**Background**

Data halls and plant rooms stand on raised floors, with cables and cooling air running below. A floor contractor needs a double raised floor pedestal: a post, fixed to the slab, that carries one node of a 600 mm floor grid and also holds cable trays on two opposite sides.

**Goals**

- Carry the stringers with their seat 675 mm above the slab, adjustable by at least 25 mm each way.
- Let one person set the height to 0.2 mm with a hand tool, after the stringers are bolted on. Plant vibration must not change it.
- Carry 4 kN in service, even with all of it at one stringer's bolt, with no more than 0.1 mm of lasting set; carry 8 kN there without collapse. Tests will follow EN 12825.
- Take tray brackets on both sides from 50 to 400 mm above the slab.
- Allow replacement in a finished floor, with the stringers left on the neighbouring pedestals.

**Constraints**

- Stringers: four lengths of 41 mm strut meeting at right angles. Each begins 25 mm from the node's centre and has an M10 bolt 45 mm from it.
- Brackets: M6 to M12 channel nuts for 41 mm strut (BS 6946, 22 mm opening), or M10 cross bolts at 50 mm steps.
- Slab: M10 anchors with removable bolts, on an 80 mm square.
- Air: between foot and head, the post may block at most 110 mm of each 600 mm bay.
- Mass: at most 5.5 kg, since an installer handles hundreds.
- Environment: moving air, sometimes damp. The finish must not shed metal whiskers into it.
- Volume: 3,000 a year. Works cost: at most 45 US dollars.
- Maker: a sheet-metal and welding shop. It has no roll-forming line, and its brake has no tools for very short flanges.

# The design

**What the floor does to the post**

The hard case is 4 kN at one stringer's bolt, 45 mm from the node's centre: 180 N m of tilt on the head. The 8 kN case doubles it. Levelling comes after the stringers are bolted, so the head cannot turn while its height is set.

**Decisions**

1. **Two strut channels back to back form the column.** A 40 mm box post with a 41 mm channel on each side would be 122 mm wide, over the 110 mm air limit. Shallower channels would fit, but leave a third member to buy and weld. Two 41 x 41 mm channels, web to web, make an 82 x 41 mm column with an opening on each side. Their side walls have 11 mm holes at 50 mm pitch.

2. **The wall is 2.5 mm mild steel, S235.** At a row of holes the pair keeps about 486 mm², so 4 kN gives 8 MPa direct. With the load out to the side, bending adds about 38 MPa. A 4 mm wall would add about 1.4 kg and break the mass limit.

3. **The stud stands over one channel's hollow, 20.5 mm off the column's centre.** On the centre line it would meet the webs. The column would then have to stop about 100 mm lower and carry a separate guide housing. Off centre, the stud sinks into the hollow. The price is 20.5 N m of column bending per kN, and less bracket room near the top on that side.

4. **A nut sets the height, and the stud only slides.** With a fixed thread in the column, the head would have to turn. Its cross-shaped seat fits the grid only every quarter turn, which gives 0.625 mm steps and errors up to 0.31 mm. Once stringers are bolted on, it could not turn at all. Instead, a flange nut rests on the cap and lifts the stud by 2.5 mm a turn; 0.2 mm is 29 degrees. The thread's lead angle is about 2.5 degrees, well under a friction angle of about 8, so load should not wind it down. Serrations under the flange help against vibration.

5. **The stud is M20, class 8.8.** At its 16.9 mm root, 180 N m gives 378 MPa and the direct load 18 MPa: 396 against a yield of 660, or about 520 where welding softens it under the head. An M16 root would see about 737 MPa from bending alone. At 8 kN the M20 yields at its surface, but its full plastic moment is about 534 N m, or 421 beside the weld, against 360 applied.

6. **A plain guide tube keeps the head upright.** It is 45 mm long, so 180 N m becomes a pair of 4 kN side forces. The 140 mm stud still fills it at the highest setting, with 1.7 mm of full diameter to spare. The 20.5 mm bore leaves room for zinc.

7. **Travel is 30 mm each way.** The brief asks for 25. Replacement needs another 3.5 mm of drop, so that the head's raised lands clear the stringers. Nut, collar and head plate stack to 31.9 mm above the cap, which puts the lowest seat at 644.6 mm.

8. **The cap closes the column and ties the loaded channel.** It is 6.35 mm DD11 steel. A 21 mm neck bends down through the 22 mm opening into a full-width leg, welded across both lips. A full-width bend would foul the channel's end with its inside radius.

9. **A collar backs the head plate.** On the stud alone, 4 kN at 35 mm from the stud's face would put 140 N m on a flat section 120 x 4 mm: 437 MPa, over the 355 of S355. A 60 mm collar, 7.94 mm thick, cuts the lever to 12 mm from its weld's toe. It also leaves room alongside for a socket up to 24 mm across on the stringer bolts.

10. **The head plate is 4 mm S355MC with four raised lands.** They stand 3.5 mm high and form a cross-shaped seat, 44 mm between the feet of its steps, for the 41 mm stringers.

11. **The foot is a 120 mm square of 6.35 mm S235.** Four corner slots suit the 80 mm anchor square, and two more beside the column give spare positions. A load at the outermost bolt lies 65.5 mm from the foot's centre, 5.5 mm beyond its edge, so the anchors are needed.

12. **The finish is hot-dip zinc, at least 55 µm, after welding.** Electroplated zinc can grow whiskers. The open channels drain, and slots in their webs vent the lap between them.

**Making 3,000 a year within the cost**

- Channels, 6,000 a year: a die pierces coil, curls the lips and folds the walls. I estimate 5.9 dollars each, die included, against 6.2 by laser and special brake tools. Bought strut would need 24 side holes drilled in each length.
- Base plate: laser cut and deburred. Its slots are wider than the plate is thick.
- Cap: laser cut from the same gauge as the base and bent once. The guide's hole is drilled afterwards, because it lies 1.75 mm from the bend.
- Guide tube: sawn from DN 20 pipe and drilled to size after welding.
- Collar: laser cut, drilled, countersunk and tapped.
- Head plate: cropped from strip. One press tool raises the lands, pierces the holes and trims the octagon.
- Bought: the M20 x 140 stud (DIN 976-1) in weldable boron steel, and the galvanised M20 flange nut (DIN 6923), tapped oversize for the stud's zinc.

**Order of assembly**

1. Clamp the channels web to web, holes in line, and spot weld between the web slots.
2. Stand the pair on the base in a jig and fillet weld the foot.
3. Centre the guide in the cap, weld it, and drill the bore.
4. Lower the cap onto the column with the guide inside its channel; weld the cap and its leg.
5. Screw the stud into the collar, draw it tight, weld the groove round its end and dress it flush.
6. Centre the collar under the head plate and weld all round.
7. Galvanise column and head separately, spinning the head to clear the thread. Gauge thread and bore.
8. Run the nut up from the stud's tip and drop the stud into the guide.

**Check against the brief**

- Seat height: met, 644.6 to 705 mm.
- Setting to 0.2 mm with stringers bolted: met at the stud, without steps; not shown at a stringer's bolt, where the guide's play counts too. Under 4 kN I estimate 20 N m at the nut; to be tested.
- Holding under vibration: to be tested.
- 4 kN at one bolt: to be tested to EN 12825. I estimate 340 MPa in the head plate at the collar weld's toe, against 355, and local yielding in the cap beside its bend. The weld round the stud's end may reach 380 MPa if the collar's short thread takes no share. Before release, the lasting set from this must be worked out against 0.1 mm; if it is over, the cap must be thicker and the collar's groove deeper. The head's rim may sink 0.8 mm under load.
- 8 kN without collapse: to be tested. Local yielding is expected: the head plate's 340 MPa doubles to 680, and the stud weld's possible 380 to 760. The collapse loads of both and of the cap must be calculated first, and the plates thickened or the collar's groove deepened where one falls short.
- Brackets from 50 to 400 mm: met for room on both sides. On the stud's side the hollow is clear up to 500 mm at the lowest setting; the top two cross holes there cannot be relied on.
- Replacement: met over the required range. At 650 mm the head can still drop 5.4 mm. Set below about 648 mm, it cannot be freed this way.
- Stringer interface: met, with a 44 mm seat for 41 mm strut and 11 mm holes 45 mm from the centre.
- Anchor interface: met for anchors on the 80 mm square, if its centre is set out 20.5 mm from the node's, which the contractor has yet to confirm. Each slot allows 5 mm of error either way along its length, but only 0.5 mm across it.
- Bracket interface: met in size, with a 22 mm opening and 11 mm cross holes at 50 mm pitch. The channels' shoulders are fully round, where rolled strut has a narrow flat, so clamping on them is to be tested.
- Air: met, 88 mm over the cap's leg and 94.5 mm counting the collar and its weld.
- Mass: met, about 5.0 kg against 5.5: 4.8 kg before zinc, and 0.16 kg for 55 µm on some 0.4 m².
- Whiskers and damp: hot-dip zinc chosen for both; coating thickness to be tested.
- Cost: not costed as a whole, so 45 dollars isn't shown; the other pieces, welding and galvanising are still to be priced. The channel die, shared plate gauge, stock pipe and bought stud and nut serve it.

Two more points stay open. The guide's 0.5 mm of play, before zinc, lets the head lean by about 0.6 degrees, or 0.5 mm at a stringer's bolt. To keep that to 0.2 mm, the bore must be closer, with 0.2 mm of play after zinc. Nothing but weight holds the head down, so it lifts out if pulled. The contractor must say whether the floor can see uplift; if so, the head needs a catch.

design.py (build123d, millimetres) builds the pieces and their assembly, and ends with product, the parts list, where each made piece names the folder of its shop programs. Its other words: bodies: what moves as one, the first standing still; joins: how the copies of a body hold; joints: a tree, each at 0 in the pose drawn; holds_by: the pair that keeps a setting, or hand, or load; lifts_off: kept on by its weight, or free to be pulled out; stops: copies that meet at the end of a range; couples: gears, screws, belts and cables; order: each copy with the way it comes from, and how far; show: about six seconds of the product at work; stands: false if it is held, hung or bolted down; mounted: what a wall, door or bench holds; comes_out: pulls right out; in_place: wound, tied or threaded where it sits; carries: the load of its use; yearly: how many are made in a year; spec: the ratings, loads, sizes and flows of such a product; tools: tool points with their payload.

FILE: design.py
"""Double strut-channel pedestal for a raised floor: 675 mm high, adjustable by 30 mm each way."""

from math import radians, tan

from build123d import *


HEIGHT = 675  # slab to stringer seat
ADJUST = 30  # each way
THREAD_D, THREAD_PITCH = 20, 2.5  # ISO 261 M20
M10_CLEAR = 11  # ISO 273, for the slab anchors and the bolts of brackets and stringers

# Base plate
BASE_W, BASE_R = 120, 12
BASE_T = 6.35
SLOT_L, SLOT_W = 20, M10_CLEAR
SLOT_AT = 40

# Channel: BS 6946 strut, for channel nuts M6 to M12
STRUT, OPENING = 41, 22
LIP = 7.5  # depth of the return lips
WALL, WALL_R = 2.5, 2
CROWN_R = (STRUT - OPENING) / 4  # each shoulder is one full round, curled in a die instead of rolled
CHANNEL_L = 600
HOLE_PITCH, HOLE_COUNT = 50, 12
WEB_SLOT_L, WEB_SLOT_W = 28, 14
BEAD = 3  # leg of the fillet weld at the foot

# Cap: a neck bends down into a leg, which ties the lips of the loaded channel together
CAP_T = BASE_T  # cut from plate of the same gauge
CAP_R, CAP_BEND_R = 4, 5
NECK_W = 21  # passes between the lips
LEG_TOP, LEG_END = 6.5, 44  # below the channel ends
RELIEF_W, RELIEF_L = 4, 8.5  # beside the neck
CAP_HOLE = 27.5  # passes DN 20 pipe as sold, 26.5 to 27.3 across (EN 10255); the welds bridge the gap

# Guide tube: the stud slides in its plain bore, which keeps the head upright
GUIDE_D, GUIDE_BORE, GUIDE_L = 26.9, 20.5, 45
GUIDE_SINK = 3  # its end lies below the cap's top, and a fillet weld fills that corner

# Stud: DIN 976-1 stud bolt; it still fills the guide at the highest setting
STUD_L, STUD_CHAMFER = 140, 2

# Collar: backs the head plate under the stringers' ends, and leaves room for a socket on their bolts
COLLAR_D, COLLAR_T = 60, 7.94
COLLAR_GROOVE = 4  # countersink for the weld round the stud's end

# Lock nut: DIN 6923 M20. It carries and levels the head; the load holds it by the serrations under its flange
NUT_AF, NUT_H, NUT_CHAMFER_ANGLE, NUT_SINK = 30, 20, 30, 0.8
FLANGE_D, FLANGE_T, FLANGE_R, FLANGE_ANGLE = 42.8, 3, 1, 20

# Head plate: the cross-shaped seat between four raised lands takes stringers of 41 mm strut
HEAD_W, HEAD_T, HEAD_CORNER, HEAD_R = 120, 4, 30, 3
SEAT_W, LAND_H, LAND_R = 44, 3.5, 6
STEP_ANGLE, STEP_R = 50, 2.5
HEAD_PCD = 90

STUD_X = STRUT / 2  # over the hollow of one channel
COLUMN_TOP = BASE_T + CHANNEL_L
CAP_TOP = COLUMN_TOP + CAP_T
HEAD_Z = HEIGHT - HEAD_T

HANGING = (Align.CENTER, Align.CENTER, Align.MAX)
STANDING = (Align.CENTER, Align.CENTER, Align.MIN)


def make_base_plate():
    with BuildPart() as base:
        with BuildSketch():
            RectangleRounded(BASE_W, BASE_W, BASE_R)
            # Each corner slot is a quarter turn from the last
            with PolarLocations(SLOT_AT, 4), Locations((0, SLOT_AT)):
                SlotOverall(SLOT_L, SLOT_W, rotation=90, mode=Mode.SUBTRACT)
            with GridLocations(0, 2 * SLOT_AT, 1, 2):
                SlotOverall(SLOT_L, SLOT_W, mode=Mode.SUBTRACT)
        extrude(amount=BASE_T)
    return base.part


def make_channel():
    """The back of the web lies on x = 0, and the opening faces +x."""
    side, lip, crown, tip = STRUT / 2, OPENING / 2, STRUT - CROWN_R, STRUT - LIP
    with BuildPart() as channel:
        with BuildSketch():
            with BuildLine():
                FilletPolyline((0, 0), (0, side), (crown, side), radius=WALL_R + WALL)
                RadiusArc((crown, side), (crown, lip), CROWN_R)
                Polyline((crown, lip), (tip, lip), (tip, lip + WALL), (crown, lip + WALL))
                RadiusArc((crown, lip + WALL), (crown, side - WALL), WALL - CROWN_R)
                FilletPolyline((crown, side - WALL), (WALL, side - WALL), (WALL, 0), radius=WALL_R)
                mirror(about=Plane.XZ)
            make_face()
        extrude(amount=CHANNEL_L)
        with BuildSketch(Plane.XZ):
            with Locations((STRUT / 2, CHANNEL_L / 2)), GridLocations(0, HOLE_PITCH, 1, HOLE_COUNT):
                Circle(M10_CLEAR / 2)
        extrude(amount=side, both=True, mode=Mode.SUBTRACT)
        with BuildSketch(Plane.YZ):
            with Locations((0, CHANNEL_L / 2)), GridLocations(0, HOLE_PITCH, 1, HOLE_COUNT):
                SlotOverall(WEB_SLOT_L, WEB_SLOT_W, rotation=90)
        extrude(amount=WALL, mode=Mode.SUBTRACT)
    return channel.part


def make_weld_bead():
    """Filler wire as it is laid along one long face of the column, round both shoulders and along the lips."""
    crown = STRUT - CROWN_R
    with BuildPart() as bead:
        with BuildLine():
            Line((0, STRUT / 2), (crown, STRUT / 2))
            RadiusArc((crown, STRUT / 2), (crown, OPENING / 2), CROWN_R)
            Line((crown, OPENING / 2), (STRUT - LIP, OPENING / 2))
        with BuildSketch(Plane.YZ), Locations((STRUT / 2, 0)):
            Circle(BEAD)
            Rectangle(BEAD, BEAD, align=Align.MIN, mode=Mode.INTERSECT)
        sweep()
        mirror(about=Plane.YZ)
    return bead.part


def make_cap():
    """The underside lies on z = 0, and the leg's inner face on the lips."""
    bend_x = STRUT - CAP_BEND_R
    with BuildPart() as cap:
        with BuildSketch():
            RectangleRounded(2 * STRUT, STRUT, CAP_R)
            with Locations((STRUT, 0)):
                Rectangle(2 * CAP_BEND_R, NECK_W, mode=Mode.SUBTRACT)
                with GridLocations(0, NECK_W + RELIEF_W, 1, 2):
                    SlotOverall(2 * RELIEF_L, RELIEF_W, mode=Mode.SUBTRACT)
        extrude(amount=CAP_T)
        with BuildSketch(Plane.YZ.offset(bend_x)):
            Rectangle(NECK_W, CAP_T, align=(Align.CENTER, Align.MIN))
        revolve(axis=Axis((bend_x, 0, -CAP_BEND_R), (0, 1, 0)), revolution_arc=90)
        with BuildSketch(Plane.YZ.offset(STRUT)), Locations((0, -LEG_END)):
            RectangleRounded(STRUT, LEG_END - LEG_TOP, 1, align=(Align.CENTER, Align.MIN))
            Rectangle(NECK_W, LEG_END - CAP_BEND_R, align=(Align.CENTER, Align.MIN))
        extrude(amount=CAP_T)
        with Locations((STUD_X, 0, CAP_T)):
            Hole(CAP_HOLE / 2, CAP_T)
    return cap.part


def make_guide_tube():
    with BuildPart() as guide:
        Cylinder(GUIDE_D / 2, GUIDE_L, align=HANGING)
        Hole(GUIDE_BORE / 2)
    return guide.part


def make_stud():
    with BuildPart() as stud:
        Cylinder(THREAD_D / 2, STUD_L, align=HANGING)
        chamfer(stud.edges().filter_by(GeomType.CIRCLE), STUD_CHAMFER)
    return stud.part


def make_collar():
    with BuildPart() as collar:
        Cylinder(COLLAR_D / 2, COLLAR_T, align=HANGING)
        CounterSinkHole(THREAD_D / 2, THREAD_D / 2 + COLLAR_GROOVE, counter_sink_angle=90)
    return collar.part


def make_lock_nut():
    rim, flat = FLANGE_D / 2, NUT_AF / 2
    with BuildPart() as nut:
        with BuildSketch():
            RegularPolygon(flat, 6, major_radius=False)
        extrude(amount=NUT_H)
        with BuildSketch(Plane.XZ):
            Polygon((flat, NUT_H), (rim, NUT_H - (rim - flat) * tan(radians(NUT_CHAMFER_ANGLE))), (rim, NUT_H), align=None)
        revolve(axis=Axis.Z, mode=Mode.SUBTRACT)
        with BuildSketch(Plane.XZ) as flange:
            Polygon((0, 0), (rim, 0), (rim, FLANGE_T), (0, FLANGE_T + rim * tan(radians(FLANGE_ANGLE))), align=None)
            fillet(flange.vertices().group_by(Axis.X)[-1], FLANGE_R)
        revolve(axis=Axis.Z)
        Hole(THREAD_D / 2)
        chamfer(nut.faces().filter_by(GeomType.CYLINDER).sort_by(SortBy.AREA)[-1].edges().filter_by(GeomType.CIRCLE), NUT_SINK)
    return nut.part


def head_form(level):
    """A block whose top is the head's underside (level 0) or its upper side (level HEAD_T)."""
    inset = (HEAD_T - level) * tan(radians(STEP_ANGLE / 2))
    land = HEAD_W / 2
    with BuildPart() as form:
        with Locations((0, 0, level)):
            Box(2 * HEAD_W, 2 * HEAD_W, land, align=HANGING)
        with BuildSketch(Plane.XY.offset(level)), GridLocations(SEAT_W + land, SEAT_W + land, 2, 2):
            RectangleRounded(land - 2 * inset, land - 2 * inset, LAND_R - inset)
        extrude(amount=LAND_H, taper=90 - STEP_ANGLE)
        fillet(form.edges().group_by(Axis.Z)[-1], STEP_R + level)
        seat = form.faces().filter_by(Plane.XY).sort_by(Axis.Z)[1]
        fillet(seat.inner_wires().edges(), STEP_R + HEAD_T - level)
    return form.part


def make_head_plate():
    upper, lower = head_form(HEAD_T), head_form(0)
    with BuildPart() as head:
        with BuildSketch() as outline:
            Rectangle(HEAD_W, HEAD_W)
            chamfer(outline.vertices(), HEAD_CORNER)
            fillet(outline.vertices(), HEAD_R)
            with PolarLocations(HEAD_PCD / 2, 4):
                Circle(M10_CLEAR / 2, mode=Mode.SUBTRACT)
        extrude(amount=HEAD_T + LAND_H)
        add(upper, mode=Mode.INTERSECT)
        add(lower, mode=Mode.SUBTRACT)
    return head.part


if __name__ == "__main__":
    channel, bead = make_channel(), make_weld_bead()
    both_sides = [Location((0, 0, BASE_T), (0, 0, angle)) for angle in (0, 180)]
    assembly = Compound(children=[
        Location((0, 0, 0)) * make_base_plate(),  # Base plate-1
        *[place * channel for place in both_sides],  # Channel
        *[place * bead for place in both_sides],  # Weld bead
        Location((0, 0, COLUMN_TOP)) * make_cap(),  # Cap-1
        Location((STUD_X, 0, CAP_TOP - GUIDE_SINK)) * make_guide_tube(),  # Guide tube-1
        Location((STUD_X, 0, CAP_TOP)) * make_lock_nut(),  # Lock nut-1
        Location((STUD_X, 0, HEAD_Z)) * make_stud(),  # Stud-1
        Location((STUD_X, 0, HEAD_Z)) * make_collar(),  # Collar-1
        Location((STUD_X, 0, HEAD_Z)) * make_head_plate(),  # Head plate-1
    ])

RATED_N = 4000
STRINGER_END = 25  # where a butting stringer begins, from the stud's axis
DROP = HEAD_Z - COLLAR_T - CAP_TOP - NUT_H  # until the collar lies on the nut
PER_MM = 360 / THREAD_PITCH
TURN = ADJUST * PER_MM
UP, DOWN = [0, 0, 1], [0, 0, -1]
ON_STUD = {"at": [STUD_X, 0, CAP_TOP], "axis": UP}


def thread(male, start, end):
    return [{"male": male, "d": THREAD_D, "pitch": THREAD_PITCH, "from": [0, 0, start], "to": [0, 0, end]}]


product = {
    "name": "Double strut-channel raised floor pedestal",
    "yearly": 3000,
    # Column and head are hot-dip galvanised after welding: plated zinc would shed whiskers into the plenum
    "pieces": {
        "Base plate": {"folder": "base_plate", "material": "mild steel S235", "finish": "zinc steel"},
        "Channel": {"folder": "channel", "material": "mild steel S235", "finish": "zinc steel"},
        "Cap": {"folder": "cap", "material": "steel DC01", "finish": "zinc steel"},
        "Guide tube": {"folder": "guide_tube", "material": "mild steel S235", "finish": "zinc steel"},
        # Bought bare, in a low-carbon boron steel that can be welded; galvanised with the head, and spun to clear the thread
        "Stud": {"bought": "stud bolt DIN 976-1 M20 x 140, class 8.8", "material": "bolt steel 23MnB4", "finish": "zinc steel", "grams": 290,
                 "threads": thread(True, 0, -STUD_L)},
        "Collar": {"folder": "collar", "material": "structural steel S355", "finish": "zinc steel", "threads": thread(False, -COLLAR_GROOVE, -COLLAR_T)},
        "Head plate": {"folder": "head_plate", "material": "structural steel S355", "finish": "zinc steel"},
        # Tapped oversize (ISO 10684, 6AZ) for the stud's zinc
        "Lock nut": {"bought": "serrated hexagon flange nut DIN 6923 M20, class 8, hot-dip galvanised", "material": "steel", "finish": "zinc steel", "grams": 90,
                     "threads": thread(False, NUT_SINK, NUT_H - NUT_SINK)},
        "Weld bead": {"bought": "MAG filler wire ISO 14341 G3Si1", "material": "mild steel S235", "finish": "zinc steel", "grams": 7},
    },
    "bodies": {"column": ["Base plate-1"], "head": ["Head plate-1", "Collar-1", "Stud-1"], "nut": ["Lock nut-1"]},
    "joins": [
        ["Channel-1", "Channel-2", "weld"],  # spot welds between the web slots; the slots vent the lap, and the zinc bath seals its edges
        ["Channel-1", "Base plate-1", "weld"],  # MAG fillet; the only weld whose bead is drawn
        ["Channel-2", "Base plate-1", "weld"],
        *[[bead, other, "weld"] for bead in ("Weld bead-1", "Weld bead-2") for other in ("Base plate-1", "Channel-1", "Channel-2")],
        ["Guide tube-1", "Cap-1", "weld"],  # MAG fillets of 3: all round from above, in the cap's hole, and below on the three sides away from the leg
        ["Cap-1", "Channel-1", "weld"],  # MAG square butt through the thin walls, dressed flush, and from the leg to both lips
        ["Cap-1", "Channel-2", "weld"],
        ["Stud-1", "Collar-1", "weld"],  # screwed in, drawn tight by a jig nut, then MAG in the groove round its end; dressed flush
        ["Collar-1", "Head plate-1", "weld"],  # MAG fillet of 3 all round, in a jig that centres it from the four holes
    ],
    "joints": [
        # A 30 mm spanner turns the nut where it lies on the cap; the head stays in line with its stringers and only slides
        {"name": "level", "type": "hinge", "on": "column", "moves": "nut", **ON_STUD, "range": [-TURN, DROP * PER_MM],
         "lifts_off": True, "holds_by": ["Lock nut-1", "Stud-1"]},
        {"name": "height", "type": "slide", "on": "column", "moves": "head", **ON_STUD, "range": [-DROP, ADJUST], "comes_out": True},
    ],
    "couples": [{"follows": "height", "drive": "level", "ratio": -1 / PER_MM, "between": ["Stud-1", "Lock nut-1"]}],
    "stops": [{"joint": "level", "at": DROP * PER_MM, "between": ["Collar-1", "Lock nut-1"]}],
    "order": [
        {"group": "channel pair", "steps": [{"put": ["Channel-1"]}, {"put": ["Channel-2"], "from": [-1, 0, 0], "travel": 20}]},
        {"group": "cap and guide", "steps": [{"put": ["Cap-1"]}, {"put": ["Guide tube-1"], "from": UP, "travel": 50}]},
        {"group": "head and nut", "steps": [{"put": ["Collar-1"]}, {"put": ["Stud-1"], "from": DOWN, "travel": 20},
                                            {"put": ["Head plate-1"], "from": UP, "travel": 20},
                                            {"put": ["Lock nut-1"], "from": DOWN, "travel": 110}]},  # run on after galvanising
        {"put": ["Base plate-1"]},
        {"put": ["@channel pair"], "from": UP, "travel": 20},
        {"put": ["Weld bead-1", "Weld bead-2"], "in_place": "poured"},
        {"put": ["@cap and guide"], "from": UP, "travel": 50},
        {"put": ["@head and nut"], "from": UP, "travel": 90},  # dropped in, once the column is galvanised
    ],
    "show": [
        {"move": {"level": -TURN}, "seconds": 1.5},
        {"move": {"level": TURN}, "seconds": 3},
        {"move": {"level": 0}, "seconds": 1.5},
    ],
    "carries": [{"on": ["Head plate-1"], "newtons": RATED_N}],
    "stands": False,  # anchored to the slab; loose, it tips at 9 degrees
    "mounted": ["Base plate-1"],
    "spec": {
        "size": [None, BASE_W, HEIGHT + LAND_H],
        "grams": 4800,
        # The whole load in the middle, on one stringer's end, and at that stringer's bolt
        "loads": [{"on": "Head plate-1", "newtons": RATED_N, "way": DOWN},
                  *[{"on": "Head plate-1", "newtons": RATED_N, "way": DOWN, "at": [STUD_X + r, 0, HEIGHT]} for r in (STRINGER_END, HEAD_PCD / 2)]],
        "mates": [["Base plate-1", f"holes {2 * SLOT_AT}"], ["Head plate-1", f"PCD {HEAD_PCD}"]],
        # With the stringer bolts and slab anchors out (site parts), the nut lets the head down, and the pedestal slides out under the grid
        "swap": {"pull": [-1, 0, 0], "grip": "Channel-2", "release": "level", "tools": True},
    },
}
